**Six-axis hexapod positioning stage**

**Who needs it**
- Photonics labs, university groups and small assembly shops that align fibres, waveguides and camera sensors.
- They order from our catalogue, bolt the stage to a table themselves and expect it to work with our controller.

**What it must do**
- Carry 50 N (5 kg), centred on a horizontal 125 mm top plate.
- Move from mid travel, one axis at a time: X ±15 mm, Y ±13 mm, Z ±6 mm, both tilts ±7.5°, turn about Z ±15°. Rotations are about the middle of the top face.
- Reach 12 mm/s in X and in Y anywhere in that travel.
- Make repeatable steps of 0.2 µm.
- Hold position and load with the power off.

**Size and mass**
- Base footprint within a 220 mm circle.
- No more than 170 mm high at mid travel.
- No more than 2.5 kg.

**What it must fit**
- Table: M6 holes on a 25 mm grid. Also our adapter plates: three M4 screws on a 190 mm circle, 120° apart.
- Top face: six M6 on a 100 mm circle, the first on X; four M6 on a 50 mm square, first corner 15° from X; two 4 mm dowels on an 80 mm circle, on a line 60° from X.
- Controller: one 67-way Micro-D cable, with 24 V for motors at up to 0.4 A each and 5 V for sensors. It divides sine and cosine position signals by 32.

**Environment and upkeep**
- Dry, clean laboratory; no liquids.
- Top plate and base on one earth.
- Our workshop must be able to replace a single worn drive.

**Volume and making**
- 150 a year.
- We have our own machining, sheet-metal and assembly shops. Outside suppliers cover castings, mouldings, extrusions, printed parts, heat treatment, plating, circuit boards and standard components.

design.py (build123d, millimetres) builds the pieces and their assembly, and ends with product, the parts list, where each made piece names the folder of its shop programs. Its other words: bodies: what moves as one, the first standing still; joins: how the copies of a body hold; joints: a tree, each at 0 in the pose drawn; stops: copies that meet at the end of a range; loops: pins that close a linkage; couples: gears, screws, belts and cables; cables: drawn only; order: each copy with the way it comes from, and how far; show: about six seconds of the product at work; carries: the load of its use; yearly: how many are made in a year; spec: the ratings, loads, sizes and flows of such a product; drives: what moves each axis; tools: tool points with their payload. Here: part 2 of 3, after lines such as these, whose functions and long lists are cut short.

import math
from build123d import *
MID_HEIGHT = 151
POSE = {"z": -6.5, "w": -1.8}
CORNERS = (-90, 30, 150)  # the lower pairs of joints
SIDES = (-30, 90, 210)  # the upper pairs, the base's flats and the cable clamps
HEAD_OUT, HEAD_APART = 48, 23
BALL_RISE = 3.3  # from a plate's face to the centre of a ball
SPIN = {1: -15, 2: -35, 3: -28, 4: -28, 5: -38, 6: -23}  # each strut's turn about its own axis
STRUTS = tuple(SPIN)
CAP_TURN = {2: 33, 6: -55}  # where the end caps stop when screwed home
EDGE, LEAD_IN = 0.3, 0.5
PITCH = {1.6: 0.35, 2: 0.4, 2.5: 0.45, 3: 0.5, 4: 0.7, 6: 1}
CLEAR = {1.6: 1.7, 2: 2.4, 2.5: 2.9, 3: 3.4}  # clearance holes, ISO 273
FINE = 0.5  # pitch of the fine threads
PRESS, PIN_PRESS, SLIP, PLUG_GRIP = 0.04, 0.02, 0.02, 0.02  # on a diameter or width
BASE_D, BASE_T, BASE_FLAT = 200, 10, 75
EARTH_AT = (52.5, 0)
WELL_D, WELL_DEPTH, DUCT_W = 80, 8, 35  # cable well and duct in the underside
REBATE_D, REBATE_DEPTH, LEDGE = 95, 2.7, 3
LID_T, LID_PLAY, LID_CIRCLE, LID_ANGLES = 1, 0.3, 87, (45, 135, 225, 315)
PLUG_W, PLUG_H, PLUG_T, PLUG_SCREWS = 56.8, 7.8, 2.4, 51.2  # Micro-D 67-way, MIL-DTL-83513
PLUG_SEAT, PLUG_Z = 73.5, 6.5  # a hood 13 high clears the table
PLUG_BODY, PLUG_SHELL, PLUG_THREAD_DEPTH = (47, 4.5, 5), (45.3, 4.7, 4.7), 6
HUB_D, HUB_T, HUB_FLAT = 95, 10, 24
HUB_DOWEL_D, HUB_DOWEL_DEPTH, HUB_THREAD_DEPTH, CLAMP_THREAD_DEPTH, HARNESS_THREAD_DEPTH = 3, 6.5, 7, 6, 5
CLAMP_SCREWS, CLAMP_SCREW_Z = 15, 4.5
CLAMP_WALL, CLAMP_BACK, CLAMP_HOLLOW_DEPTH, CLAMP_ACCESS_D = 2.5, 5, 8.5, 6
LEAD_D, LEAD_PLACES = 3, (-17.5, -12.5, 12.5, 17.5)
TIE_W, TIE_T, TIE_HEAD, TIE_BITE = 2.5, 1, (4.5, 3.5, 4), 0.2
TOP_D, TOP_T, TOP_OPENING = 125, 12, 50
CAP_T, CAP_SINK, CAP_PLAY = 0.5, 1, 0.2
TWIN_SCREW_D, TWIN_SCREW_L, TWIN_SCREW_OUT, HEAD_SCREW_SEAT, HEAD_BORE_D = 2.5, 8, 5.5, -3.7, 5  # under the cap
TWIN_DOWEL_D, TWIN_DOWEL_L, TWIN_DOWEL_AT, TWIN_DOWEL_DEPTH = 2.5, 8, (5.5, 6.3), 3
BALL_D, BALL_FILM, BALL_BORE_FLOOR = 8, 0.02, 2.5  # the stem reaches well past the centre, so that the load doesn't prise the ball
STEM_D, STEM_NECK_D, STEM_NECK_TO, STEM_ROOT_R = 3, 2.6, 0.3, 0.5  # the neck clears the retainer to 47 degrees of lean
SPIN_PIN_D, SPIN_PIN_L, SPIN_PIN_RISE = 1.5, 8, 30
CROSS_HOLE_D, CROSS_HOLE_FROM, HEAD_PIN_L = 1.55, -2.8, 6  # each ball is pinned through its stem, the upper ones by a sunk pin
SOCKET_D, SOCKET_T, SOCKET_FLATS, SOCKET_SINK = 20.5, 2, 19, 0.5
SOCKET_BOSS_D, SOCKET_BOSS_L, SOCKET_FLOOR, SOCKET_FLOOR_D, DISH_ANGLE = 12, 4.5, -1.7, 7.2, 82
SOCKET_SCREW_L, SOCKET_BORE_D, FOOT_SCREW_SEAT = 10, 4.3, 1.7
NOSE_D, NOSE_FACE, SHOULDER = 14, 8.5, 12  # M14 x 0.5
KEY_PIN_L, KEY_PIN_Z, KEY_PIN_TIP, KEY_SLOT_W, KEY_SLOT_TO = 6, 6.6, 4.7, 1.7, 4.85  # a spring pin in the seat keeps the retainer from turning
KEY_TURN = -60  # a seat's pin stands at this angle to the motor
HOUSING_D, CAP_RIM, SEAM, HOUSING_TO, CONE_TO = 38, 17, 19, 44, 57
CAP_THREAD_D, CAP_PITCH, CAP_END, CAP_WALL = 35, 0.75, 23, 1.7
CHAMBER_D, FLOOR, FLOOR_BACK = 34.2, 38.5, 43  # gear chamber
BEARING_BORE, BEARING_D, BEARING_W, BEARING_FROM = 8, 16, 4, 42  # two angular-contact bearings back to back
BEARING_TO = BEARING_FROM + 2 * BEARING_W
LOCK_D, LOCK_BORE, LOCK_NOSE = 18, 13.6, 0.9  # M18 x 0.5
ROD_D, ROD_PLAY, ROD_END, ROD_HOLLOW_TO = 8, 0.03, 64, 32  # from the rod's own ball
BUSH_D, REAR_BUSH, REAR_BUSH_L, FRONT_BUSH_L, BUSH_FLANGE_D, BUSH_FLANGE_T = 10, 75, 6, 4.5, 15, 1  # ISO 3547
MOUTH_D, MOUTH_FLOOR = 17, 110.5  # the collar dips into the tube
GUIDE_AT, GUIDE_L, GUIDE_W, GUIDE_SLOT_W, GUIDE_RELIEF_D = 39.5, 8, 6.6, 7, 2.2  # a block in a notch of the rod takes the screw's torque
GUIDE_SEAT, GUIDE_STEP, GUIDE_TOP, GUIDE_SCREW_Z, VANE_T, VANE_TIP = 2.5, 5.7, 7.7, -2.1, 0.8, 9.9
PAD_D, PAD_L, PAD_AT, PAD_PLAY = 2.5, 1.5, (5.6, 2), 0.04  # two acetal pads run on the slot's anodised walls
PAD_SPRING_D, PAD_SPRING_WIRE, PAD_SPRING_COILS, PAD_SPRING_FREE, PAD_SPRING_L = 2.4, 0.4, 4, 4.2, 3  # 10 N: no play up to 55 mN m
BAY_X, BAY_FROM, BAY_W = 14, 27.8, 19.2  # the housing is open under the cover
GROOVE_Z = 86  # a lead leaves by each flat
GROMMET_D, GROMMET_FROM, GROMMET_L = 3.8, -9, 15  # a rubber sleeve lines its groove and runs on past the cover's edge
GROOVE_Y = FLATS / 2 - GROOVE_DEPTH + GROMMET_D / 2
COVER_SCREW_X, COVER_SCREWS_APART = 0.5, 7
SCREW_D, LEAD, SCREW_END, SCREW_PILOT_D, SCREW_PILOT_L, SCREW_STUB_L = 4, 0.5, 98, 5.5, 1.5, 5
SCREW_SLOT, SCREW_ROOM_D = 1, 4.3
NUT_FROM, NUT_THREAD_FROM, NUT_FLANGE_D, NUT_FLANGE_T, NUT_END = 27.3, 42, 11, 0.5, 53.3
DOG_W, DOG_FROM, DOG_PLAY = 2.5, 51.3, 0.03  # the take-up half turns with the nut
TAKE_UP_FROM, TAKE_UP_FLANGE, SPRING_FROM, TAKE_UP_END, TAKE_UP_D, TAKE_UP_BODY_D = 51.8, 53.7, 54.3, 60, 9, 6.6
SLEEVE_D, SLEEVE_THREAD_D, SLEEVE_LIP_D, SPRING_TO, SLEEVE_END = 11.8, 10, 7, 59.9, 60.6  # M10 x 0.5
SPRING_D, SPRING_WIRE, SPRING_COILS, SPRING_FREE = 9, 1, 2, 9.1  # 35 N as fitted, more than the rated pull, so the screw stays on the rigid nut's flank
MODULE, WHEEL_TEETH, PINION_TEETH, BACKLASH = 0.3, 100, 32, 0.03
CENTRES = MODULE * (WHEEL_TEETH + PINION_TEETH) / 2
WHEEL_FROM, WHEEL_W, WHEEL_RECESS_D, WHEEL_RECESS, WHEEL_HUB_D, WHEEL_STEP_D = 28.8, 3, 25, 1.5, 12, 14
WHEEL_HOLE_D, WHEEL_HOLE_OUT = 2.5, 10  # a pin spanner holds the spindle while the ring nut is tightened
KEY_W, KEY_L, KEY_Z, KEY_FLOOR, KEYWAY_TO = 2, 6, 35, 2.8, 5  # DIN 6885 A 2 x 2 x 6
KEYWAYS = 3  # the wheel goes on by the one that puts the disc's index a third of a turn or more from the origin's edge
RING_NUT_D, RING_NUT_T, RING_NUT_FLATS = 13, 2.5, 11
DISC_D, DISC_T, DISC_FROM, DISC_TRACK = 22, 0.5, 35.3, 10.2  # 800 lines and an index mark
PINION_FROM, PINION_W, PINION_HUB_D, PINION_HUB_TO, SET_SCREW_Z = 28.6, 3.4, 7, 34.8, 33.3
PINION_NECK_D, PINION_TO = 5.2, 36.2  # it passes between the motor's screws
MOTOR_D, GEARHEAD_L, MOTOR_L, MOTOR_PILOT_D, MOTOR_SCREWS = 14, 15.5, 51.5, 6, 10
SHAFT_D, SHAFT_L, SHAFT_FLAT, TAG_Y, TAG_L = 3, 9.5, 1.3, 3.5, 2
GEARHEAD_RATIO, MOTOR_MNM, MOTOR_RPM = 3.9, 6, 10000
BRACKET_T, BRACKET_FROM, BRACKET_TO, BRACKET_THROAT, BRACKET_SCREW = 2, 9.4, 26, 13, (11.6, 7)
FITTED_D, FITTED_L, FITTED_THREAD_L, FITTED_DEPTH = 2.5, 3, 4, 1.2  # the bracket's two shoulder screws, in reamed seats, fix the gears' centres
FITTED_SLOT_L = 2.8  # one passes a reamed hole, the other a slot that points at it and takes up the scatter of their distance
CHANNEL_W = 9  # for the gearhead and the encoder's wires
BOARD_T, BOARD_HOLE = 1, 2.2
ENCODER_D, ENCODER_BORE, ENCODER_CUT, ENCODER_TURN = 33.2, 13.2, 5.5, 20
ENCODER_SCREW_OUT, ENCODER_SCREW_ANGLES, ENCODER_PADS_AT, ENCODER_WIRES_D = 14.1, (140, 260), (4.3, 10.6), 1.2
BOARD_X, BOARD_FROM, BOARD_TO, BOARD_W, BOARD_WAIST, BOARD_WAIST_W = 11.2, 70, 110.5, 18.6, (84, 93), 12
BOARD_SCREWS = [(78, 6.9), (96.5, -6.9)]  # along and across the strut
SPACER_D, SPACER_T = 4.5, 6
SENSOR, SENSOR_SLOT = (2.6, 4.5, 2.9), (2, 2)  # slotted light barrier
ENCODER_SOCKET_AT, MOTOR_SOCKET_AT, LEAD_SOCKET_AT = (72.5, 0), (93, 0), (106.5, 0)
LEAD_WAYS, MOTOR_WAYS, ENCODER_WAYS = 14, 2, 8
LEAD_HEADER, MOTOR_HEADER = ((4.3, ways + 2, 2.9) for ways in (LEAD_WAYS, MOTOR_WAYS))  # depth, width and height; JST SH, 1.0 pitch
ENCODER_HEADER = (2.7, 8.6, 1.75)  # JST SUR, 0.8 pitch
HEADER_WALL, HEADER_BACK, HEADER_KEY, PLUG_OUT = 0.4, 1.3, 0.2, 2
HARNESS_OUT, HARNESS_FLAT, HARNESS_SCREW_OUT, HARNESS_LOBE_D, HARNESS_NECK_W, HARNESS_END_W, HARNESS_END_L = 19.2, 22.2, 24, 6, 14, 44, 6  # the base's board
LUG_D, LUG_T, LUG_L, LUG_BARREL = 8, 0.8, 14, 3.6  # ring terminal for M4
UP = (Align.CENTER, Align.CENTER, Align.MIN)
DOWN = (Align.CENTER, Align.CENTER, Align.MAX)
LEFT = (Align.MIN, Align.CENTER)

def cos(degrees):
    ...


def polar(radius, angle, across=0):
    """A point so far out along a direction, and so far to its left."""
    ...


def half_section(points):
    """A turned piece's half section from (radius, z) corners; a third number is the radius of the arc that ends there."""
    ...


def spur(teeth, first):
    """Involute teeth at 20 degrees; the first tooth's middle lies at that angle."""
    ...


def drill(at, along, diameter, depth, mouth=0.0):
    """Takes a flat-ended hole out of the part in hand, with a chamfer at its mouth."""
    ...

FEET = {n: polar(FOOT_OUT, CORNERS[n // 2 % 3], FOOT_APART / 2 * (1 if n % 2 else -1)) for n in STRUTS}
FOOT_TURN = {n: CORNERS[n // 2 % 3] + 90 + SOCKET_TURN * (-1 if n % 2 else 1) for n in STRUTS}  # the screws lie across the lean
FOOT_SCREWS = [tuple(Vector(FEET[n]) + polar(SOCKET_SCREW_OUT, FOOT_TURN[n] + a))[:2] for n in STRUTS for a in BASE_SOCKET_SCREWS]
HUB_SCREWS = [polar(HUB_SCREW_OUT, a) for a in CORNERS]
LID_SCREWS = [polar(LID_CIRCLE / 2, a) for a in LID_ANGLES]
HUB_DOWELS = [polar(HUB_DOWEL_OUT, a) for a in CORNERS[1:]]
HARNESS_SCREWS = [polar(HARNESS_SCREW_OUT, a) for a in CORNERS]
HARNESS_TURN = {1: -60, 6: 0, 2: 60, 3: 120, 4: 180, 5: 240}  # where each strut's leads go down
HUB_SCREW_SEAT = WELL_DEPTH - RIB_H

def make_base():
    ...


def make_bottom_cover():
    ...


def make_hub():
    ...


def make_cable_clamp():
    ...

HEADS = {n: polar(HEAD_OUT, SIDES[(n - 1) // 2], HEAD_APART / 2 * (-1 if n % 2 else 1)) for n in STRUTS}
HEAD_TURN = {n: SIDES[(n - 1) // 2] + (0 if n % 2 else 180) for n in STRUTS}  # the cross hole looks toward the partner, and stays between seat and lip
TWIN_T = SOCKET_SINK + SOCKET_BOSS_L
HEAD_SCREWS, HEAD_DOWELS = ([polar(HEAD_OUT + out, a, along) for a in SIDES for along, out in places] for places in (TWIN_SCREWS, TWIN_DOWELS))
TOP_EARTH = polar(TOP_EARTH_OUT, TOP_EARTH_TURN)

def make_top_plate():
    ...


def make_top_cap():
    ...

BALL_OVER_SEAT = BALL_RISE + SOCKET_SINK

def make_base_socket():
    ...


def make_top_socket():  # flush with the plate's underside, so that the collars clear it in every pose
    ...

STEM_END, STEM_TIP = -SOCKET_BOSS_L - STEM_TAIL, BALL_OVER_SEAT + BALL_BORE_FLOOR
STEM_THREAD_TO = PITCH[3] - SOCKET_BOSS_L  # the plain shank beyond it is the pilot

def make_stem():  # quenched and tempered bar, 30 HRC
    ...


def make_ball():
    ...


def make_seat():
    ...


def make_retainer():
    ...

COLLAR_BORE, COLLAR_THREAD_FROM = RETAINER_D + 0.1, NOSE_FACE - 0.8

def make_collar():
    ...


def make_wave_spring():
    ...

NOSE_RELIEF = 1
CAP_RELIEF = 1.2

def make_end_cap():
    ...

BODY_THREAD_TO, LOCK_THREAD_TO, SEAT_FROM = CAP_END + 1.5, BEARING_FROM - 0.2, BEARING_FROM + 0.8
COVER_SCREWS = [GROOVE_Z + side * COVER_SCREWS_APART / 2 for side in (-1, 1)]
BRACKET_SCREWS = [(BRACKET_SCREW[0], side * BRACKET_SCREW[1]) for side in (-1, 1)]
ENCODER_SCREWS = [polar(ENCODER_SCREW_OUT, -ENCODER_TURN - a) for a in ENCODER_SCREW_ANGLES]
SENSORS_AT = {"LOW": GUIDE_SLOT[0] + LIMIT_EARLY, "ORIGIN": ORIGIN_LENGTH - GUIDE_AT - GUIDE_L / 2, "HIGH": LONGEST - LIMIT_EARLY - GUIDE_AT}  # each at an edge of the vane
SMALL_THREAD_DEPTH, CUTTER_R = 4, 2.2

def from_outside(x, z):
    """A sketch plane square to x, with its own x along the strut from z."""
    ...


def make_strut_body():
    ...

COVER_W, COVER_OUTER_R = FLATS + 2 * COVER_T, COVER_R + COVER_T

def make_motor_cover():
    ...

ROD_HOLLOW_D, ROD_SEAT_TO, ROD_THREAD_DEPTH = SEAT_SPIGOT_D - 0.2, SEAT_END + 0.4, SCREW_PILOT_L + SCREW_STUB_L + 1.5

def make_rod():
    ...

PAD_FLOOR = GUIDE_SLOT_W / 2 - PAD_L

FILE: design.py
PAD_HOLES = {1: PAD_FLOOR, -1: -PAD_FLOOR + PAD_SPRING_L}  # side and floor; the rigid pad takes the torque of lifting, the sprung one that of lowering


def make_guide_block():  # its origin is on the rod's axis
    with BuildPart() as block:
        for top, width, length in ((GUIDE_STEP, GUIDE_W, GUIDE_L), (GUIDE_TOP, GUIDE_W, GUIDE_L / 2), (VANE_TIP, VANE_T, GUIDE_L / 2)):
            with BuildSketch(from_outside(GUIDE_SEAT, GUIDE_L / 2 - length)):
                Rectangle(length, width, align=LEFT)
            extrude(amount=top - GUIDE_SEAT)
        drill((0, 0, GUIDE_SCREW_Z), (1, 0, 0), CLEAR[2], GUIDE_TOP)
        for side, floor in PAD_HOLES.items():
            drill((PAD_AT[0], floor, PAD_AT[1]), (0, side, 0), PAD_D, GUIDE_W)
    return block.part


PAD_OUTSIDE = [((PAD_D - PAD_PLAY) / 2, 0), ((PAD_D - PAD_PLAY) / 2, PAD_L - 0.15), ((PAD_D - PAD_PLAY) / 2 - 0.15, PAD_L)]


def make_guide_pad():
    with BuildPart() as pad:
        revolve(half_section([(0, 0)] + PAD_OUTSIDE + [(0, PAD_L)]))
    return pad.part


def make_guide_spring():
    with BuildPart() as spring:
        Cylinder(PAD_SPRING_D / 2, PAD_SPRING_L, align=UP)
        Hole(PAD_SPRING_D / 2 - PAD_SPRING_WIRE)
    return spring.part


SCREW_SEAT = ROD_END - SCREW_PILOT_L
SCREW_FROM, SCREW_RELIEF = SCREW_SEAT - SCREW_STUB_L, 1
SCREW_STUB = [(1.5 - EDGE, SCREW_FROM), (1.5, SCREW_FROM + EDGE), (1.5, SCREW_SEAT - SCREW_RELIEF), (1.5 - EDGE, SCREW_SEAT - SCREW_RELIEF), (1.5 - EDGE, SCREW_SEAT),
              (SCREW_PILOT_D / 2 - 0.02, SCREW_SEAT), (SCREW_PILOT_D / 2 - 0.02, ROD_END)]
SCREW_SHANK = [(SCREW_D / 2 - 0.35, ROD_END), (SCREW_D / 2 - 0.35, ROD_END + SCREW_RELIEF), (SCREW_D / 2, ROD_END + SCREW_RELIEF), (SCREW_D / 2, SCREW_END - 0.4), (SCREW_D / 2 - 0.4, SCREW_END)]


def make_lead_screw():  # M4 x 0.5, bought with its thread ground; both nuts are lapped to it and run in PFPE grease
    with BuildPart() as screw:
        revolve(half_section([(0, SCREW_FROM)] + SCREW_STUB + SCREW_SHANK + [(0, SCREW_END)]))
        with Locations((0, 0, SCREW_END)):
            Box(2 * SCREW_D, SCREW_SLOT, SCREW_SLOT, align=DOWN, mode=Mode.SUBTRACT)
    return screw.part


WHEEL_WEB = WHEEL_FROM + WHEEL_RECESS
JOURNAL_R, NUT_FLANGE_TO = BEARING_BORE / 2, BEARING_TO + NUT_FLANGE_T
SLEEVE_THREAD_FROM = NUT_FLANGE_TO + 2 * FINE
NUT_OUTSIDE = [(JOURNAL_R - 0.4, NUT_FROM), (JOURNAL_R, NUT_FROM + 0.4), (JOURNAL_R, WHEEL_WEB - 0.3), (JOURNAL_R - 0.35, WHEEL_WEB - 0.3), (JOURNAL_R - 0.35, WHEEL_WEB + 0.7),
               (JOURNAL_R, WHEEL_WEB + 0.7), (JOURNAL_R, BEARING_TO), (NUT_FLANGE_D / 2, BEARING_TO), (NUT_FLANGE_D / 2, NUT_FLANGE_TO),
               (SLEEVE_THREAD_D / 2 - 0.35, NUT_FLANGE_TO), (SLEEVE_THREAD_D / 2 - 0.35, SLEEVE_THREAD_FROM), (SLEEVE_THREAD_D / 2, SLEEVE_THREAD_FROM),
               (SLEEVE_THREAD_D / 2, NUT_END - EDGE), (SLEEVE_THREAD_D / 2 - EDGE, NUT_END)]


def make_drive_nut():
    with BuildPart() as nut:
        revolve(half_section(NUT_OUTSIDE + [(SCREW_D / 2, NUT_END), (SCREW_D / 2, NUT_FROM)]))
        drill((0, 0, NUT_FROM), (0, 0, 1), SCREW_ROOM_D, NUT_THREAD_FROM - NUT_FROM)
        drill((0, 0, NUT_END), (0, 0, -1), SCREW_ROOM_D, NUT_END - DOG_FROM)
        with Locations((0, 0, DOG_FROM)):
            Box(NUT_FLANGE_D, DOG_W, NUT_END - DOG_FROM, align=UP, mode=Mode.SUBTRACT)
        with BuildSketch(from_outside(KEY_FLOOR, KEY_Z)):
            SlotOverall(KEY_L, KEY_W)
        extrude(amount=KEY_W, mode=Mode.SUBTRACT)
    return nut.part


TAKE_UP_OUTSIDE = [(TAKE_UP_D / 2, TAKE_UP_FROM), (TAKE_UP_D / 2, SPRING_FROM), (TAKE_UP_BODY_D / 2, SPRING_FROM),
                   (TAKE_UP_BODY_D / 2, TAKE_UP_END - EDGE), (TAKE_UP_BODY_D / 2 - EDGE, TAKE_UP_END)]


def make_take_up_nut():
    with BuildPart() as nut:
        revolve(half_section(TAKE_UP_OUTSIDE + [(SCREW_D / 2, TAKE_UP_END), (SCREW_D / 2, TAKE_UP_FROM)]))
        drill((0, 0, TAKE_UP_FROM), (0, 0, 1), SCREW_ROOM_D, TAKE_UP_FLANGE - TAKE_UP_FROM + EDGE)
        with Locations(*[(0, side * (DOG_W - DOG_PLAY + TAKE_UP_D) / 2, TAKE_UP_FROM) for side in (-1, 1)]):
            Box(2 * TAKE_UP_D, TAKE_UP_D, TAKE_UP_FLANGE - TAKE_UP_FROM, align=UP, mode=Mode.SUBTRACT)
    return nut.part


def make_take_up_spring():
    with BuildPart() as spring:
        Cylinder(SPRING_D / 2, SPRING_TO - SPRING_FROM, align=UP)
        Hole(SPRING_D / 2 - SPRING_WIRE)
    return spring.part


SLEEVE_THREAD_TO, SLEEVE_CORE = NUT_END + 1, SLEEVE_THREAD_D - FINE
SLEEVE_INSIDE = [(SLEEVE_CORE / 2, SPRING_TO), (SLEEVE_LIP_D / 2, SPRING_TO), (SLEEVE_LIP_D / 2, SLEEVE_END)]


def make_spring_sleeve():  # screwed home on the drive nut by its knurl
    with BuildPart() as sleeve:
        revolve(half_section([(SLEEVE_D / 2 - EDGE, SLEEVE_END), (SLEEVE_D / 2, SLEEVE_END - EDGE), (SLEEVE_D / 2, NUT_FLANGE_TO), (SLEEVE_THREAD_D / 2, NUT_FLANGE_TO),
                              (SLEEVE_THREAD_D / 2, SLEEVE_THREAD_TO), (SLEEVE_CORE / 2, SLEEVE_THREAD_TO)] + SLEEVE_INSIDE))
    return sleeve.part


LOCK_FROM, LOCK_SLOT = FLOOR + 0.2, (2, 1)
LOCK_OUTSIDE = [(LOCK_D / 2 - EDGE, LOCK_FROM), (LOCK_D / 2, LOCK_FROM + EDGE), (LOCK_D / 2, BEARING_FROM - LOCK_NOSE - EDGE), (LOCK_D / 2 - EDGE, BEARING_FROM - LOCK_NOSE),
                (BEARING_D / 2, BEARING_FROM - LOCK_NOSE), (BEARING_D / 2, BEARING_FROM)]


def make_lock_ring():
    with BuildPart() as ring:
        revolve(half_section(LOCK_OUTSIDE + [(LOCK_BORE / 2, BEARING_FROM), (LOCK_BORE / 2, LOCK_FROM)]))
        with Locations((0, 0, LOCK_FROM)):
            Box(2 * LOCK_D, *LOCK_SLOT, align=UP, mode=Mode.SUBTRACT)
    return ring.part


RING_NUT_OUTSIDE = [(RING_NUT_D / 2 - EDGE, WHEEL_WEB - RING_NUT_T), (RING_NUT_D / 2, WHEEL_WEB - RING_NUT_T + EDGE), (RING_NUT_D / 2, WHEEL_WEB)]


def make_ring_nut():  # M8 x 0.5
    with BuildPart() as nut:
        revolve(half_section(RING_NUT_OUTSIDE + [(JOURNAL_R, WHEEL_WEB), (JOURNAL_R, WHEEL_WEB - RING_NUT_T)]))
        Box(2 * RING_NUT_D, RING_NUT_FLATS, FLOOR, align=UP, mode=Mode.INTERSECT)
    return nut.part


WHEEL_TO = WHEEL_FROM + WHEEL_W
WHEEL_HOLES = [(0, side * WHEEL_HOLE_OUT) for side in (-1, 1)]
WHEEL_HUB = [(WHEEL_STEP_D / 2, WHEEL_TO), (WHEEL_STEP_D / 2, DISC_FROM), (WHEEL_HUB_D / 2, DISC_FROM), (WHEEL_HUB_D / 2, BEARING_FROM - EDGE), (WHEEL_HUB_D / 2 - EDGE, BEARING_FROM)]


def make_wheel():
    with BuildPart() as wheel:
        extrude(Pos(Z=WHEEL_FROM) * spur(WHEEL_TEETH, 180 / WHEEL_TEETH), WHEEL_W)
        revolve(half_section([(0, WHEEL_TO)] + WHEEL_HUB + [(0, BEARING_FROM)]))
        drill((0, 0, WHEEL_FROM), (0, 0, 1), WHEEL_RECESS_D, WHEEL_RECESS)
        drill((0, 0, BEARING_FROM), (0, 0, -1), BEARING_BORE + SLIP, BEARING_FROM, EDGE)
        with PolarLocations(0, KEYWAYS):
            Box(KEYWAY_TO, KEY_W, BEARING_FROM, align=(Align.MIN, Align.CENTER, Align.MIN), mode=Mode.SUBTRACT)
        for x, y in WHEEL_HOLES:
            drill((x, y, WHEEL_FROM), (0, 0, 1), WHEEL_HOLE_D, WHEEL_W)
    return wheel.part


PINION_HUB = [(PINION_HUB_D / 2, PINION_FROM + PINION_W), (PINION_HUB_D / 2, PINION_HUB_TO), (PINION_NECK_D / 2, PINION_HUB_TO), (PINION_NECK_D / 2, PINION_TO)]


def make_pinion():
    with BuildPart() as pinion:
        extrude(Pos(Z=PINION_FROM) * spur(PINION_TEETH, 0), PINION_W)
        revolve(half_section([(0, PINION_FROM + PINION_W)] + PINION_HUB + [(0, PINION_TO)]))
        drill((0, 0, PINION_TO), (0, 0, -1), SHAFT_D + SLIP, PINION_TO, EDGE)
        drill((0, 0, SET_SCREW_Z), (1, 0, 0), 2, PINION_HUB_D)
    return pinion.part


MOTOR_HOLES = [(CENTRES, side * MOTOR_SCREWS / 2) for side in (-1, 1)]


def bracket_outline():
    with BuildSketch() as outline:
        with Locations((BRACKET_FROM, 0)):
            RectangleRounded(BRACKET_TO - BRACKET_FROM, BAY_W - 0.4, 1, align=LEFT)
            RectangleRounded(2 * (BRACKET_THROAT - BRACKET_FROM), CHANNEL_W, CUTTER_R + 0.5, mode=Mode.SUBTRACT)
    return outline.sketch


def bracket_slot():
    with BuildSketch() as outline:
        with Locations(BRACKET_SCREWS[1]):
            SlotOverall(FITTED_SLOT_L, FITTED_D + SLIP, rotation=90)
    return outline.sketch


def make_motor_bracket():
    with BuildPart() as bracket:
        extrude(bracket_outline(), BRACKET_T)
        for places, d in (([(CENTRES, 0)], MOTOR_PILOT_D), (MOTOR_HOLES, CLEAR[1.6]), (BRACKET_SCREWS[:1], FITTED_D)):
            with Locations(*places):
                Hole(d / 2)
        extrude(bracket_slot(), BRACKET_T, mode=Mode.SUBTRACT)
    return bracket.part


def encoder_outline():
    with BuildSketch() as outline:
        Circle(ENCODER_D / 2)
        Circle(ENCODER_BORE / 2, mode=Mode.SUBTRACT)
        with Locations(Location(polar(ENCODER_CUT, -ENCODER_TURN), -ENCODER_TURN)):
            Rectangle(ENCODER_D, ENCODER_D, align=LEFT, mode=Mode.SUBTRACT)
    return outline.sketch


def make_encoder_board():  # copper on its upper side only, since it lies on the housing's earthed floor
    with BuildPart() as board:
        extrude(encoder_outline(), BOARD_T)
        with Locations(*[polar(ENCODER_SCREW_OUT, a) for a in ENCODER_SCREW_ANGLES]):
            Hole(BOARD_HOLE / 2)
    return board.part


def board_outline():
    with BuildSketch() as outline:
        with Locations((BOARD_FROM, 0)):
            RectangleRounded(BOARD_TO - BOARD_FROM, BOARD_W, 1, align=LEFT)
        with Locations(*[(BOARD_WAIST[0], side * BOARD_W / 2) for side in (-1, 1)]):
            RectangleRounded(BOARD_WAIST[1] - BOARD_WAIST[0], BOARD_W - BOARD_WAIST_W, 1, align=LEFT, mode=Mode.SUBTRACT)
    return outline.sketch


def make_strut_board():
    with BuildPart() as board:
        extrude(board_outline(), BOARD_T)
        with Locations(*BOARD_SCREWS):
            Hole(BOARD_HOLE / 2)
    return board.part


HARNESS_END = PLUG_SEAT - PLUG_BODY[1]
HARNESS_TAIL = [(HARNESS_NECK_W / 2, 0), (HARNESS_NECK_W / 2, HARNESS_END - HARNESS_END_L - (HARNESS_END_W - HARNESS_NECK_W) / 2),
                (HARNESS_END_W / 2, HARNESS_END - HARNESS_END_L), (HARNESS_END_W / 2, HARNESS_END)]


def base_board_outline():
    with BuildSketch() as outline:
        RegularPolygon(HARNESS_FLAT, 6, major_radius=False, rotation=CORNERS[0])
        with Locations(*HARNESS_SCREWS):
            Circle(HARNESS_LOBE_D / 2)
        Polygon(*HARNESS_TAIL, *[(-x, y) for x, y in HARNESS_TAIL[::-1]], align=None)
        fillet(outline.vertices(), 1)
    return outline.sketch


def make_base_board():  # it joins the six struts' plugs to the connector, whose tails straddle its end
    with BuildPart() as board:
        extrude(base_board_outline(), BOARD_T)
        with Locations(*HARNESS_SCREWS):
            Hole(BOARD_HOLE / 2)
    return board.part


# ================================================================ Bought parts
CAP_HEADS = {2: (3.8, 1.5), 2.5: (4.5, 2), 3: (5.5, 2.5)}  # head, key
PAN_HEADS = {1.6: (3.2, 1.3), 2: (4, 1.6), 4: (8, 3.1)}  # head, height


def shank(d, length):
    return [(0, -length), (0.38 * d, -length), (d / 2, 0.12 * d - length), (d / 2, 0)]


def make_cap_screw(d, length):
    head, key = CAP_HEADS[d]
    with BuildPart() as screw:
        revolve(half_section(shank(d, length) + [(head / 2, 0), (head / 2, 0.9 * d), (head / 2 - 0.07 * d, d), (0, d)]))
        with BuildSketch(Plane.XY.offset(d)):
            RegularPolygon(key / 2, 6, major_radius=False)
        extrude(amount=-0.55 * d, mode=Mode.SUBTRACT)
    return screw.part


def make_pan_screw(d, length):
    head, height = PAN_HEADS[d]
    with BuildPart() as screw:
        revolve(half_section(shank(d, length) + [(head / 2, 0), (head / 2, 0.45 * height), (0.3 * head, height, -0.4 * head), (0, height)]))
        with Locations((0, 0, height)):
            for turn in (0, 90):
                Box(0.5 * head, 0.12 * head, 0.55 * height, rotation=(0, 0, turn), align=DOWN, mode=Mode.SUBTRACT)
    return screw.part


def make_button_screw(d, length):
    head, height, key = 1.75 * d, 0.65 * d, 0.65 * d
    with BuildPart() as screw:
        revolve(half_section(shank(d, length) + [(head / 2, 0), (head / 2, 0.2 * height), (0.45 * d, height, -0.55 * head), (0, height)]))
        with BuildSketch(Plane.XY.offset(height)):
            RegularPolygon(key / 2, 6, major_radius=False)
        extrude(amount=-0.7 * height, mode=Mode.SUBTRACT)
    return screw.part


def make_shoulder_screw():
    head, key = CAP_HEADS[2]
    shoulder = (FITTED_D - 0.01) / 2
    with BuildPart() as screw:
        revolve(half_section(shank(2, FITTED_L + FITTED_THREAD_L)[:-1] + [(1, -FITTED_L), (shoulder - 0.15, -FITTED_L), (shoulder, 0.15 - FITTED_L), (shoulder, 0), (head / 2, 0), (head / 2, 2), (0, 2)]))
        with BuildSketch(Plane.XY.offset(2)):
            RegularPolygon(key / 2, 6, major_radius=False)
        extrude(amount=-1.1, mode=Mode.SUBTRACT)
    return screw.part


def make_nut(d, flats, height):
    with BuildPart() as nut:
        Cylinder(flats / 2 / cos(30), height, align=UP)
        chamfer(nut.edges().filter_by(GeomType.CIRCLE), 0.06 * flats)
        with BuildSketch():
            RegularPolygon(flats / 2, 6, major_radius=False)
        extrude(amount=height, mode=Mode.INTERSECT)
        Hole(d / 2)
    return nut.part


def make_set_screw(d, length):
    with BuildPart() as screw:
        revolve(half_section(shank(d, length) + [(0, 0)]))
        with BuildSketch():
            RegularPolygon(0.225 * d, 6, major_radius=False)
        extrude(amount=-0.39 * length, mode=Mode.SUBTRACT)
    return screw.part


def make_pin(d, length, bore=0.0):
    with BuildPart() as pin:
        Cylinder(d / 2, length, align=UP)
        chamfer(pin.edges().filter_by(GeomType.CIRCLE), 0.1 * d)
        if bore:
            Hole(bore / 2)
    return pin.part


def make_sleeve(bore, d, length):
    with BuildPart() as sleeve:
        Cylinder(d / 2, length, align=UP)
        Hole(bore / 2)
    return sleeve.part


RACE_D = 10.6


def make_inner_ring():
    with BuildPart() as ring:
        Cylinder(RACE_D / 2, BEARING_W, align=UP)
        Hole(BEARING_BORE / 2)
        chamfer(ring.edges().filter_by(GeomType.CIRCLE), 0.2)
    return ring.part


def make_outer_ring():
    inner, land = RACE_D / 2 + 0.05, LOCK_BORE / 2
    with BuildPart() as ring:
        revolve(half_section([(land, 0), (BEARING_D / 2 - 0.2, 0), (BEARING_D / 2, 0.2), (BEARING_D / 2, BEARING_W - 0.2), (BEARING_D / 2 - 0.2, BEARING_W), (land, BEARING_W),
                              (land, BEARING_W - EDGE), (inner, BEARING_W - EDGE), (inner, EDGE), (land, EDGE)]))
    return ring.part


def make_bush(flanged):
    seat = FRONT_BUSH_L if flanged else REAR_BUSH_L
    end = seat + BUSH_FLANGE_T * flanged
    top = [(BUSH_FLANGE_D / 2, seat), (BUSH_FLANGE_D / 2, end)] if flanged else []
    with BuildPart() as bush:
        revolve(half_section([(ROD_D / 2, 0), (BUSH_D / 2 - EDGE, 0), (BUSH_D / 2, EDGE), (BUSH_D / 2, seat)] + top + [(ROD_D / 2 + EDGE, end), (ROD_D / 2, end - EDGE)]))
    return bush.part


def make_key():
    with BuildPart() as key:
        with BuildSketch():
            SlotOverall(KEY_L, KEY_W)
        extrude(amount=KEY_W)
    return key.part


def make_gearmotor():  # its origin is the middle of the mounting face
    r = MOTOR_D / 2
    with BuildPart() as motor:
        revolve(half_section([(0, -1.2), (MOTOR_PILOT_D / 2 - 0.01, -1.2), (MOTOR_PILOT_D / 2 - 0.01, 0), (r, 0), (r, GEARHEAD_L - EDGE), (r - EDGE, GEARHEAD_L), (r, GEARHEAD_L + EDGE),
                              (r, MOTOR_L - LEAD_IN), (r - LEAD_IN, MOTOR_L), (0, MOTOR_L)]))
        drill((0, 0, -1.2), (0, 0, 1), SHAFT_D + 0.06, 7.3)
        for side in (-1, 1):
            drill((0, side * MOTOR_SCREWS / 2, 0), (0, 0, 1), 1.6, 3)
            with Locations((0, side * TAG_Y, MOTOR_L)):
                Box(1.5, 0.4, TAG_L, align=UP)
    return motor.part


def make_motor_shaft():
    with BuildPart() as shaft:
        with Locations((0, 0, -SHAFT_L)):
            Cylinder(SHAFT_D / 2, SHAFT_L + 6, align=UP)
        with Locations((SHAFT_FLAT, 0, -SHAFT_L)):
            Box(SHAFT_D, SHAFT_D, 7, align=(Align.MIN, Align.CENTER, Align.MIN), mode=Mode.SUBTRACT)
    return shaft.part


def make_sensor():
    with BuildPart() as sensor:
        Box(*SENSOR, align=UP)
        with Locations((0, 0, SENSOR[2])):
            Box(SENSOR[0], *SENSOR_SLOT, align=DOWN, mode=Mode.SUBTRACT)
    return sensor.part


def make_socket(depth, width, height):  # its mouth looks along +x, and lies off centre as a key
    with BuildPart() as socket:
        Box(depth, width, height, align=UP)
        with Locations((depth / 2, 0, HEADER_WALL + HEADER_KEY)):
            Box(2 * (depth - HEADER_BACK), width - 2 * HEADER_WALL, height - 2 * HEADER_WALL - HEADER_KEY, align=UP, mode=Mode.SUBTRACT)
    return socket.part


def make_plug(depth, width, height):
    with BuildPart() as plug:
        with Locations((depth / 2, 0, HEADER_WALL + HEADER_KEY)):
            Box(depth - HEADER_BACK, width - 2 * HEADER_WALL + PLUG_GRIP, height - 2 * HEADER_WALL - HEADER_KEY, align=(Align.MAX, Align.CENTER, Align.MIN))
        with Locations((depth / 2, 0, HEADER_KEY)):
            Box(PLUG_OUT, width, height - HEADER_KEY, align=(Align.MIN, Align.CENTER, Align.MIN))
    return plug.part


def make_cable_tie():  # drawn tight into the jackets of two leads that lie side by side along x
    bore = LEAD_D - 2 * TIE_BITE
    with BuildPart() as tie:
        with BuildSketch():
            SlotCenterToCenter(LEAD_D, bore + 2 * TIE_T)
            SlotCenterToCenter(LEAD_D, bore, mode=Mode.SUBTRACT)
        extrude(amount=TIE_W / 2, both=True)
        with Locations((0, bore / 2 + TIE_T / 2, 0)):
            Box(*TIE_HEAD, align=(Align.CENTER, Align.MIN, Align.CENTER))
        fillet(tie.edges().group_by(Axis.Y)[-1], 2 * LEAD_IN)
    return tie.part


def make_base_connector():  # its origin is the middle of the flange's back; the shell looks along +z
    with BuildPart() as connector:
        with BuildSketch():
            RectangleRounded(PLUG_W, PLUG_H, 1)
            with GridLocations(PLUG_SCREWS, 0, 2, 1):
                Circle(2.3 / 2, mode=Mode.SUBTRACT)
        extrude(amount=PLUG_T)
        Box(PLUG_BODY[0], PLUG_BODY[2], PLUG_BODY[1], align=DOWN)
        for inset, mode in ((0, Mode.ADD), (0.5, Mode.SUBTRACT)):
            with BuildSketch(Plane.XY.offset(PLUG_T)) as shell:
                Trapezoid(PLUG_SHELL[0] - 2 * inset, PLUG_SHELL[1] - 2 * inset, 80)
                fillet(shell.vertices(), 1.5 - inset)
            extrude(amount=PLUG_SHELL[2], mode=mode)
    return connector.part

def make_jackpost():  # it holds the connector, and takes the locking screw of the controller's plug
    with BuildPart() as post:
        revolve(half_section(shank(2, PLUG_THREAD_DEPTH) + [(0, 0)]))
        with BuildSketch():
            RegularPolygon(3.2 / 2, 6, major_radius=False)
        extrude(amount=PLUG_SHELL[2])
        drill((0, 0, PLUG_SHELL[2]), (0, 0, -1), 2, 3.5)
    return post.part


def make_earth_lug():  # its barrel points along +x
    with BuildPart() as lug:
        with BuildSketch():
            Circle(LUG_D / 2)
            Rectangle(LUG_L / 2 + 1, LUG_BARREL, align=LEFT)
            Circle(4.3 / 2, mode=Mode.SUBTRACT)
        extrude(amount=LUG_T)
        with BuildSketch(Plane.YZ.offset(LUG_L / 2)):
            with Locations((0, LUG_BARREL / 2 + 0.1)):
                Circle(LUG_BARREL / 2 - 0.1)
        extrude(amount=LUG_L / 2)
    return lug.part


# ================================================================ Kinematics
def platform_at(x=0, y=0, z=0, u=0, v=0, w=0):
    """The top face for a pose: shifts from mid travel, and Bryant angles."""
    return Pos(x, y, MID_HEIGHT + z) * Rot(u, v, w)


def point(place, *at):
    return (place * Pos(*at)).position


def way(place, *along):
    return point(place, *along) - place.position


def foot_ball(n):
    return Vector(*FEET[n], BASE_T + BALL_RISE)


def head_ball(n, **pose):
    return point(platform_at(**pose), *HEADS[n], -TOP_T - BALL_RISE)


def strut_length(n, **pose):
    return (head_ball(n, **pose) - foot_ball(n)).length


def strut_place(n):
    """Odd struts stand on their housings and even ones hang from them, so that the housings pass each other."""
    housing, rod = (foot_ball(n), head_ball(n, **POSE))[:: 1 if n % 2 else -1]
    axis, out = (rod - housing).normalized(), Vector(polar(1, SIDES[(n - 1) // 2]))
    return Plane(housing, x_dir=out - axis * out.dot(axis), z_dir=axis).location * Rot(Z=SPIN[n])


FLIP = Rot(X=180)
PLATFORM = platform_at(**POSE)
LENGTH = {n: strut_length(n, **POSE) for n in STRUTS}
STRUT = {n: strut_place(n) for n in STRUTS}
ROD = {n: STRUT[n] * Pos(Z=LENGTH[n]) * FLIP for n in STRUTS}
FOOT = {n: Pos(*FEET[n], BASE_T - SOCKET_SINK) * Rot(Z=FOOT_TURN[n]) for n in STRUTS}
HEAD = {n: PLATFORM * Pos(*HEADS[n], SOCKET_SINK - TOP_T) * Rot(Z=HEAD_TURN[n]) * FLIP for n in STRUTS}
END_CAP = {n: STRUT[n] * Rot(Z=CAP_TURN.get(n, 0)) for n in STRUTS}
JOINT_ENDS = {n: (STRUT[n] * Rot(Z=KEY_TURN), ROD[n] * Rot(Z=-KEY_TURN)) for n in STRUTS}
STRUT_ENDS = [place for n in STRUTS for place in JOINT_ENDS[n]]
SOCKETS = [place[n] for n in STRUTS for place in (FOOT, HEAD)]
TWINS = [PLATFORM * Rot(Z=a) * Pos(HEAD_OUT, 0, SOCKET_SINK - TOP_T) * Rot(Z=90) * FLIP for a in SIDES]
CROSS_PIN = Pos(Z=BALL_OVER_SEAT) * Rot(X=90 - SPIN_PIN_RISE) * Pos(Z=CROSS_HOLE_FROM)
GROMMETS = [Pos(GROMMET_FROM, side * GROOVE_Y, GROOVE_Z) * Rot(Y=90) for side in (-1, 1)]
GUIDE = {n: ROD[n] * Pos(Z=GUIDE_AT) for n in STRUTS}
PADS = [Pos(PAD_AT[0], side * PAD_FLOOR, PAD_AT[1]) * Rot(X=-90 * side) for side in PAD_HOLES]
ENCODER = Pos(Z=FLOOR) * FLIP * Rot(Z=ENCODER_TURN)
BOARD = from_outside(BOARD_X, 0).location
ENCODER_SOCKET = BOARD * Pos(*ENCODER_SOCKET_AT) * Rot(Y=180)
LEAD_SOCKET = BOARD * Pos(*LEAD_SOCKET_AT, BOARD_T) * Rot(Z=180)
MOTOR_SOCKET = BOARD * Pos(*MOTOR_SOCKET_AT, BOARD_T)
MOTOR = Pos(CENTRES, 0, FLOOR)
HARNESS_Z = PLUG_Z - BOARD_T / 2
HARNESS_SOCKET = {n: Rot(Z=HARNESS_TURN[n]) * Pos(HARNESS_OUT, 0, HARNESS_Z) * FLIP for n in STRUTS}
CONNECTOR = Pos(0, PLUG_SEAT, PLUG_Z) * Rot(X=-90)
TIE = {n: Plane(at, x_dir=Vector(head).cross(Vector(along)), z_dir=along).location  # each holds a strut's two leads together
       for n, at, along, head in ((6, (10, -14, 70), (2, 3, 0), (0, 0, 1)), (3, (-3, 13, 78), (-1, 0, -2), (-1, -1, 0)))}
CLAMPS = [Pos(Z=BASE_T) * Rot(Z=a) for a in SIDES]
LUGS = [Pos(*EARTH_AT, BASE_T) * Rot(Z=-95), PLATFORM * Pos(*TOP_EARTH, -TOP_T) * Rot(Z=-30) * FLIP]


def in_struts(piece, *places):
    return [STRUT[n] * place * piece for n in STRUTS for place in places or [Location()]]


if __name__ == "__main__":
    stem, seat, retainer, collar, wave_spring = make_stem(), make_seat(), make_retainer(), make_collar(), make_wave_spring()
    base_socket, top_socket, foot, head, head_pin = make_base_socket(), make_top_socket(), make_ball(), make_ball(), make_pin(SPIN_PIN_D, HEAD_PIN_L)
    end_cap, rod, lead_screw, cable_clamp, top_cap, lug = make_end_cap(), make_rod(), make_lead_screw(), make_cable_clamp(), make_top_cap(), make_earth_lug()
    spin_pin, key_pin, dowel, twin_dowel = make_pin(SPIN_PIN_D, SPIN_PIN_L), make_pin(SPIN_PIN_D, KEY_PIN_L, 0.9), make_pin(HUB_DOWEL_D, 8), make_pin(TWIN_DOWEL_D, TWIN_DOWEL_L)
    m2x6, head_screw, m3x10 = make_cap_screw(2, 6), make_cap_screw(TWIN_SCREW_D, TWIN_SCREW_L), make_cap_screw(3, 10)
    pan_m2x4, pan_m2x8, pan_m2x10, pan_m4x8 = make_pan_screw(2, 4), make_pan_screw(2, 8), make_pan_screw(2, SOCKET_SCREW_L), make_pan_screw(4, 8)
    jackpost, stem_nut, tie, washer = make_jackpost(), make_nut(STEM_D, 5.5, 2.4), make_cable_tie(), make_sleeve(BOARD_HOLE, SPACER_D, WELL_DEPTH - HARNESS_Z - BOARD_T)
    guide_block, guide_pad, guide_spring, lead_socket, lead_plug = make_guide_block(), make_guide_pad(), make_guide_spring(), make_socket(*LEAD_HEADER), make_plug(*LEAD_HEADER)
    bearings = [Pos(Z=BEARING_FROM + k * BEARING_W) for k in (0, 1)]
    assembly = Compound(children=[
        Location() * make_base(),  # Base-1
        Pos(Z=BASE_T) * make_hub(),  # Hub-1
        *[Pos(x, y, WELL_DEPTH) * dowel for x, y in HUB_DOWELS],  # Hub dowel
        *[Pos(x, y, HUB_SCREW_SEAT) * FLIP * m3x10 for x, y in HUB_SCREWS],  # Hub screw
        *[place * cable_clamp for place in CLAMPS],  # Cable clamp
        *[place * Pos(HUB_FLAT + CLAMP_BACK, side * CLAMP_SCREWS / 2, CLAMP_SCREW_Z) * Rot(Y=90) * m3x10 for place in CLAMPS for side in (-1, 1)],  # Clamp screw
        Pos(Z=REBATE_DEPTH - LID_T) * make_bottom_cover(),  # Bottom cover-1
        *[Pos(x, y, REBATE_DEPTH - LID_T) * FLIP * pan_m2x4 for x, y in LID_SCREWS],  # Bottom screw
        Pos(Z=HARNESS_Z) * make_base_board(),  # Base board-1
        *[Pos(x, y, HARNESS_Z + BOARD_T) * washer for x, y in HARNESS_SCREWS],  # Harness spacer
        *[Pos(x, y, HARNESS_Z) * FLIP * pan_m2x8 for x, y in HARNESS_SCREWS],  # Harness screw
        *[HARNESS_SOCKET[n] * lead_socket for n in STRUTS],  # Harness socket
        *[HARNESS_SOCKET[n] * lead_plug for n in STRUTS],  # Harness plug
        *[place * tie for place in TIE.values()],  # Cable tie
        CONNECTOR * make_base_connector(),  # Base connector-1
        *[CONNECTOR * Pos(side * PLUG_SCREWS / 2, 0, PLUG_T) * jackpost for side in (-1, 1)],  # Jackpost
        *[place * lug for place in LUGS],  # Earth lug
        *[place * Pos(Z=LUG_T) * pan_m4x8 for place in LUGS],  # Earth screw
        PLATFORM * make_top_plate(),  # Top plate-1
        *[PLATFORM * Rot(Z=a) * Pos(Z=-CAP_SINK) * top_cap for a in SIDES],  # Top cap
        *[FOOT[n] * base_socket for n in STRUTS],  # Base socket
        *[place * top_socket for place in TWINS],  # Top socket
        *[Pos(x, y, FOOT_SCREW_SEAT) * FLIP * pan_m2x10 for x, y in FOOT_SCREWS],  # Foot screw
        *[PLATFORM * Pos(x, y, HEAD_SCREW_SEAT) * head_screw for x, y in HEAD_SCREWS],  # Head screw
        *[PLATFORM * Pos(x, y, TWIN_T - TOP_T - TWIN_DOWEL_DEPTH) * twin_dowel for x, y in HEAD_DOWELS],  # Head dowel
        *[place * stem for place in SOCKETS],  # Stem
        *[place * Pos(Z=-SOCKET_BOSS_L) * FLIP * stem_nut for place in SOCKETS],  # Stem nut
        *[FOOT[n] * Pos(Z=BALL_OVER_SEAT) * foot for n in STRUTS],  # Foot ball
        *[HEAD[n] * Pos(Z=BALL_OVER_SEAT) * head for n in STRUTS],  # Head ball
        *[FOOT[n] * CROSS_PIN * spin_pin for n in STRUTS],  # Spin pin
        *[HEAD[n] * CROSS_PIN * head_pin for n in STRUTS],  # Head pin
        *[place * seat for place in STRUT_ENDS],  # Seat
        *[place * retainer for place in STRUT_ENDS],  # Retainer
        *[place * wave_spring for place in STRUT_ENDS],  # Wave spring
        *[place * collar for place in STRUT_ENDS],  # Collar
        *[place * Pos(KEY_PIN_TIP - KEY_PIN_L, 0, KEY_PIN_Z) * Rot(Y=90) * key_pin for place in STRUT_ENDS],  # Key pin
        *in_struts(make_strut_body()),  # Strut body
        *[END_CAP[n] * end_cap for n in STRUTS],  # End cap
        *in_struts(make_motor_cover()),  # Motor cover
        *in_struts(make_button_screw(2, 4), *[Pos(COVER_SCREW_X, side * COVER_W / 2, z) * Rot(X=-90 * side) for side in (-1, 1) for z in COVER_SCREWS]),  # Cover screw
        *in_struts(make_sleeve(LEAD_D, GROMMET_D, GROMMET_L), *GROMMETS),  # Lead grommet
        *in_struts(make_bush(False), Pos(Z=REAR_BUSH)),  # Rear bush
        *in_struts(make_bush(True), Pos(Z=MOUTH_FLOOR - FRONT_BUSH_L)),  # Front bush
        *[ROD[n] * rod for n in STRUTS],  # Rod
        *[ROD[n] * lead_screw for n in STRUTS],  # Lead screw
        *[GUIDE[n] * guide_block for n in STRUTS],  # Guide block
        *[GUIDE[n] * Pos(GUIDE_STEP, 0, GUIDE_SCREW_Z) * Rot(Y=90) * m2x6 for n in STRUTS],  # Guide screw
        *[GUIDE[n] * place * guide_pad for n in STRUTS for place in PADS],  # Guide pad
        *[GUIDE[n] * PADS[1] * Pos(Z=-PAD_SPRING_L) * guide_spring for n in STRUTS],  # Guide spring
        *in_struts(make_drive_nut()),  # Drive nut
        *in_struts(make_take_up_nut()),  # Take-up nut
        *in_struts(make_take_up_spring(), Pos(Z=SPRING_FROM)),  # Take-up spring
        *in_struts(make_spring_sleeve()),  # Spring sleeve
        *in_struts(make_inner_ring(), *bearings),  # Bearing inner ring
        *in_struts(make_outer_ring(), *bearings),  # Bearing outer ring
        *in_struts(make_lock_ring()),  # Lock ring
        *in_struts(make_key(), from_outside(KEY_FLOOR, KEY_Z).location),  # Wheel key
        *in_struts(make_wheel()),  # Wheel
        *in_struts(make_ring_nut()),  # Ring nut
        *in_struts(make_sleeve(WHEEL_HUB_D + 0.05, DISC_D, DISC_T), Pos(Z=DISC_FROM)),  # Encoder disc
        *in_struts(make_motor_bracket(), Pos(Z=FLOOR - BRACKET_T)),  # Motor bracket
        *in_struts(make_shoulder_screw(), *[Pos(x, y, FLOOR - BRACKET_T) * FLIP for x, y in BRACKET_SCREWS]),  # Bracket screw
        *in_struts(make_gearmotor(), MOTOR),  # Gearmotor
        *in_struts(make_motor_shaft(), MOTOR),  # Motor shaft
        *in_struts(make_pan_screw(1.6, 4), *[Pos(x, y, FLOOR - BRACKET_T) * FLIP for x, y in MOTOR_HOLES]),  # Motor screw
        *in_struts(make_pinion(), Pos(X=CENTRES)),  # Pinion
        *in_struts(make_set_screw(2, 2), Pos(CENTRES + SHAFT_FLAT + 2, 0, SET_SCREW_Z) * Rot(Y=90)),  # Set screw
        *in_struts(make_encoder_board(), ENCODER),  # Encoder board
        *in_struts(pan_m2x4, *[Pos(x, y, FLOOR - BOARD_T) * FLIP for x, y in ENCODER_SCREWS]),  # Encoder screw
        *in_struts(make_strut_board(), BOARD),  # Strut board
        *in_struts(make_sleeve(BOARD_HOLE, SPACER_D, SPACER_T), *[BOARD * Pos(x, y, -SPACER_T) for x, y in BOARD_SCREWS]),  # Board spacer
        *in_struts(pan_m2x10, *[BOARD * Pos(x, y, BOARD_T) for x, y in BOARD_SCREWS]),  # Board screw
        *in_struts(make_sensor(), *[BOARD * Pos(z, 0) * FLIP for z in SENSORS_AT.values()]),  # Vane sensor
        *in_struts(make_socket(*ENCODER_HEADER), ENCODER_SOCKET),  # Encoder socket
        *in_struts(make_plug(*ENCODER_HEADER), ENCODER_SOCKET),  # Encoder plug
        *in_struts(lead_socket, LEAD_SOCKET),  # Lead socket
        *in_struts(lead_plug, LEAD_SOCKET),  # Lead plug
        *in_struts(make_socket(*MOTOR_HEADER), MOTOR_SOCKET),  # Motor socket
        *in_struts(make_plug(*MOTOR_HEADER), MOTOR_SOCKET),  # Motor plug
    ])


# ================================================================ Product
def thread(male, d, pitch, start, end):
    ends = [[0, 0, p] if isinstance(p, (int, float)) else list(p) for p in (start, end)]
    return {"male": male, "d": d, "pitch": pitch, "from": ends[0], "to": ends[1]}


def made(name, material, finish, *threads):
    return {name: {"folder": name.lower().replace(" ", "_").replace("-", "_"), "material": material, "finish": finish, **({"threads": list(threads)} if threads else {})}}


def bought(name, what, finish=None, material=None, grams=None, **more):
    return {name: {"bought": what, **{k: v for k, v in (("finish", finish), ("material", material), ("grams", grams)) if v}, **more}}


ALUMINIUM, STAINLESS, SHEET, BRONZE = "aluminium 6061-T6", "stainless steel 303", "stainless steel 304", "phosphor bronze"
GEARMOTOR = f"coreless DC servo gearmotor {MOTOR_D} mm, 24 V 6 W, {MOTOR_MNM} mN m, planetary {GEARHEAD_RATIO}:1"
LEAD_SOCKET_PART, LEAD_PLUG_PART = f"JST SH header SM{LEAD_WAYS}B-SRSS, {LEAD_WAYS}-way, 1 A", f"JST SH plug SHR-{LEAD_WAYS}V, {LEAD_WAYS}-way, 1 A"
BALL = f"zirconia ball {BALL_D} mm, DLC coated, bored {STEM_D} and cross-bored {CROSS_HOLE_D}"
BEARING = "angular-contact ball bearing 8x16x4, one of a preloaded pair"
NOSE_THREAD = thread(True, NOSE_D, FINE, NOSE_FACE, SHOULDER - NOSE_RELIEF)
PIECES = {
    **made("Base", ALUMINIUM, "aluminium"),
    **made("Hub", ALUMINIUM, "aluminium"),
    **made("Cable clamp", ALUMINIUM, "aluminium"),
    **made("Bottom cover", "aluminium 5052-H32", "aluminium"),
    **made("Top plate", ALUMINIUM, "aluminium"),
    **made("Top cap", SHEET, "stainless steel"),
    **made("Base socket", "free-cutting steel 11SMnPb30", "blackened steel"),
    **made("Top socket", ALUMINIUM, "black anodised aluminium"),
    **made("Stem", "alloy steel 42CrMo4", "blackened steel", thread(True, STEM_D, PITCH[3], STEM_END, STEM_THREAD_TO)),
    **made("Seat", BRONZE, "bronze"),
    **made("Retainer", BRONZE, "bronze"),
    **made("Collar", STAINLESS, "stainless steel", thread(False, NOSE_D, FINE, COLLAR_THREAD_FROM, SHOULDER)),
    **made("Strut body", ALUMINIUM, "aluminium", thread(False, CAP_THREAD_D, CAP_PITCH, SEAM, BODY_THREAD_TO), thread(False, LOCK_D, FINE, FLOOR, LOCK_THREAD_TO)),
    **made("End cap", ALUMINIUM, "aluminium", NOSE_THREAD, thread(True, CAP_THREAD_D, CAP_PITCH, SEAM + CAP_RELIEF, CAP_END)),
    **made("Motor cover", SHEET, "stainless steel"),
    **made("Rod", STAINLESS, "stainless steel", NOSE_THREAD, thread(False, 3, PITCH[3], ROD_END - ROD_THREAD_DEPTH, SCREW_SEAT)),
    **made("Guide block", ALUMINIUM, "black anodised aluminium"),
    **made("Guide pad", "acetal (POM)", "white plastic"),
    **made("Guide spring", "spring steel", "steel"),
    **made("Drive nut", BRONZE, "bronze", thread(False, SCREW_D, LEAD, NUT_THREAD_FROM, DOG_FROM), thread(True, BEARING_BORE, FINE, NUT_FROM, WHEEL_WEB - 0.3),
           thread(True, SLEEVE_THREAD_D, FINE, SLEEVE_THREAD_FROM, NUT_END)),
    **made("Take-up nut", BRONZE, "bronze", thread(False, SCREW_D, LEAD, TAKE_UP_FLANGE + EDGE, TAKE_UP_END)),
    **made("Take-up spring", "spring steel", "steel"),
    **made("Spring sleeve", ALUMINIUM, "aluminium", thread(False, SLEEVE_THREAD_D, FINE, NUT_FLANGE_TO, SLEEVE_THREAD_TO)),
    **made("Lock ring", STAINLESS, "stainless steel", thread(True, LOCK_D, FINE, LOCK_FROM, BEARING_FROM - LOCK_NOSE)),
    **made("Ring nut", STAINLESS, "stainless steel", thread(False, BEARING_BORE, FINE, WHEEL_WEB - RING_NUT_T, WHEEL_WEB)),
    **made("Wheel", "brass C360", "brass"),
    **made("Pinion", STAINLESS, "stainless steel"),
    **made("Motor bracket", ALUMINIUM, "aluminium"),
    **made("Encoder board", "FR4", "green plastic"),
    **made("Strut board", "FR4", "green plastic"),
    **made("Base board", "FR4", "green plastic"),
    **bought("Lead screw", "precision-ground screw M4x0.5, hardened stainless, lead within 2 um in 25 mm, with its end machined", "stainless steel", "stainless steel 420", 3.7,
             threads=[thread(True, 3, PITCH[3], SCREW_FROM, SCREW_SEAT - SCREW_RELIEF), thread(True, SCREW_D, LEAD, ROD_END + SCREW_RELIEF, SCREW_END)]),
    **bought("Foot ball", BALL, "#1c1a19 plastic", "ceramic", 1.3),
    **bought("Head ball", BALL, "#1c1a19 plastic", "ceramic", 1.3),
    **bought("Wave spring", "crest-to-crest wave spring 11.7x13.3, 17-7PH, four turns, 3 free, 40 N at 2", "stainless steel", "stainless spring steel 301", 0.35, flexible=True),
    **bought("Spin pin", f"hardened dowel pin ISO 8734 {SPIN_PIN_D}x{SPIN_PIN_L}", "stainless steel", "stainless steel 420", 0.11),
    **bought("Head pin", f"hardened dowel pin ISO 8734 {SPIN_PIN_D}x{HEAD_PIN_L}", "stainless steel", "stainless steel 420", 0.08),
    **bought("Key pin", "spring pin ISO 8752 1.5x6", "steel", "spring steel", 0.06),
    **bought("Head dowel", f"ISO2338 {TWIN_DOWEL_D}x{TWIN_DOWEL_L}"),
    **bought("Hub dowel", "ISO2338 3x8"),
    **bought("Wheel key", "parallel key DIN 6885 A 2x2x6", "steel", "steel C45", 0.2),
    **bought("Rear bush", "PTFE-lined wrapped bronze bush 8x10x6, ISO 3547", "bronze", BRONZE, 1.3),
    **bought("Front bush", "flanged PTFE-lined wrapped bronze bush 8x10x5.5, ISO 3547", "bronze", BRONZE, 1.9),
    **bought("Bearing inner ring", BEARING, "steel", "bearing steel 100Cr6", 1.1),
    **bought("Bearing outer ring", BEARING, "steel", "bearing steel 100Cr6", 2),
    **bought("Encoder disc", "reflective glass code disc 22x12x0.5, 800 lines and index", "chrome", "glass", 0.4),
    **bought("Gearmotor", GEARMOTOR, "blackened steel", "steel", 36, threads=[thread(False, 1.6, PITCH[1.6], (0, y, 0), (0, y, 3)) for _, y in MOTOR_HOLES]),
    **bought("Motor shaft", GEARMOTOR, "steel", "steel", 1),
    **bought("Board spacer", "nickel-plated brass spacer 2.2x4.5x6", "nickel", "brass C360", 0.6),
    **bought("Harness spacer", "nickel-plated brass spacer 2.2x4.5x1", "nickel", "brass C360", 0.1),
    **bought("Lead grommet", f"neoprene cable sleeve {LEAD_D}x{GROMMET_D}x{GROMMET_L}", "black rubber", "rubber CR", 0.09),
    **bought("Vane sensor", "slotted photointerrupter Sharp GP1S092HCPIF, gap 2, slit 0.3", "black plastic", "PA6", 0.05),
    **bought("Encoder socket", "JST SUR header SM08B-SURS, 8-way, 0.5 A", "white plastic", "PA6", 0.05),
    **bought("Encoder plug", "JST SUR plug 08SUR-36L, 8-way, 0.2 A", "white plastic", "PA6", 0.04),
    **bought("Lead socket", LEAD_SOCKET_PART, "white plastic", "PA6", 0.28),
    **bought("Lead plug", LEAD_PLUG_PART, "white plastic", "PA6", 0.21),
    **bought("Harness socket", LEAD_SOCKET_PART, "white plastic", "PA6", 0.28),
    **bought("Harness plug", LEAD_PLUG_PART, "white plastic", "PA6", 0.21),
    **bought("Cable tie", "nylon cable tie 2.5 wide, trimmed", "black plastic", "PA6", 0.1),
    **bought("Motor socket", "JST SH header SM02B-SRSS, 2-way, 1 A", "white plastic", "PA6", 0.06),
    **bought("Motor plug", "JST SH plug SHR-02V, 2-way, 1 A", "white plastic", "PA6", 0.04),
    **bought("Base connector", "Micro-D panel socket, 67-way, board-edge tails, 3 A, for the 24 V and 5 V supply", "nickel", "aluminium", 7),
    **bought("Earth lug", "crimp ring terminal M4, 1 mm2", "tin", "copper", 0.7),
    **bought("Earth screw", "ISO7045 M4x8"),
    **bought("Hub screw", "ISO4762 M3x10"),
    **bought("Clamp screw", "ISO4762 M3x10"),
    **bought("Bottom screw", "ISO7045 M2x4"),
    **bought("Jackpost", "Micro-D jackpost M2, 3.2 across flats", "stainless steel", STAINLESS, 0.4, threads=[thread(True, 2, PITCH[2], 0, -PLUG_THREAD_DEPTH)]),
    **bought("Foot screw", f"ISO7045 M2x{SOCKET_SCREW_L}", "stainless steel"),
    **bought("Head screw", f"ISO4762 M{TWIN_SCREW_D}x{TWIN_SCREW_L}"),
    **bought("Stem nut", "ISO4032 M3"),
    **bought("Guide screw", "ISO4762 M2x6"),
    **bought("Harness screw", "ISO7045 M2x8"),
    **bought("Cover screw", "button head socket screw M2x4, form of ISO 7380", "stainless steel", SHEET, 0.15, threads=[thread(True, 2, PITCH[2], 0, -4)]),
    **bought("Bracket screw", "precision shoulder screw M2, shoulder 2.5 h6 x 3", "stainless steel", STAINLESS, 0.35, threads=[thread(True, 2, PITCH[2], -FITTED_L, -FITTED_L - FITTED_THREAD_L)]),
    **bought("Motor screw", "ISO7045 M1.6x4"),
    **bought("Set screw", "ISO4026 M2x2"),
    **bought("Encoder screw", "ISO7045 M2x4"),
    **bought("Board screw", "ISO7045 M2x10"),
}


def one(n, *names):
    """Strut n's copies of pieces that it has once."""
    return [f"{name}-{n}" for name in names]


def some(n, name, count=2):
    return [f"{name}-{(n - 1) * count + k + 1}" for k in range(count)]


def end_parts(n, k):
    """Seat, key pin, retainer, spring and collar at the housing (k = 0) or on the rod (k = 1)."""
    return [some(n, name)[k] for name in ("Seat", "Key pin", "Retainer", "Wave spring", "Collar")]
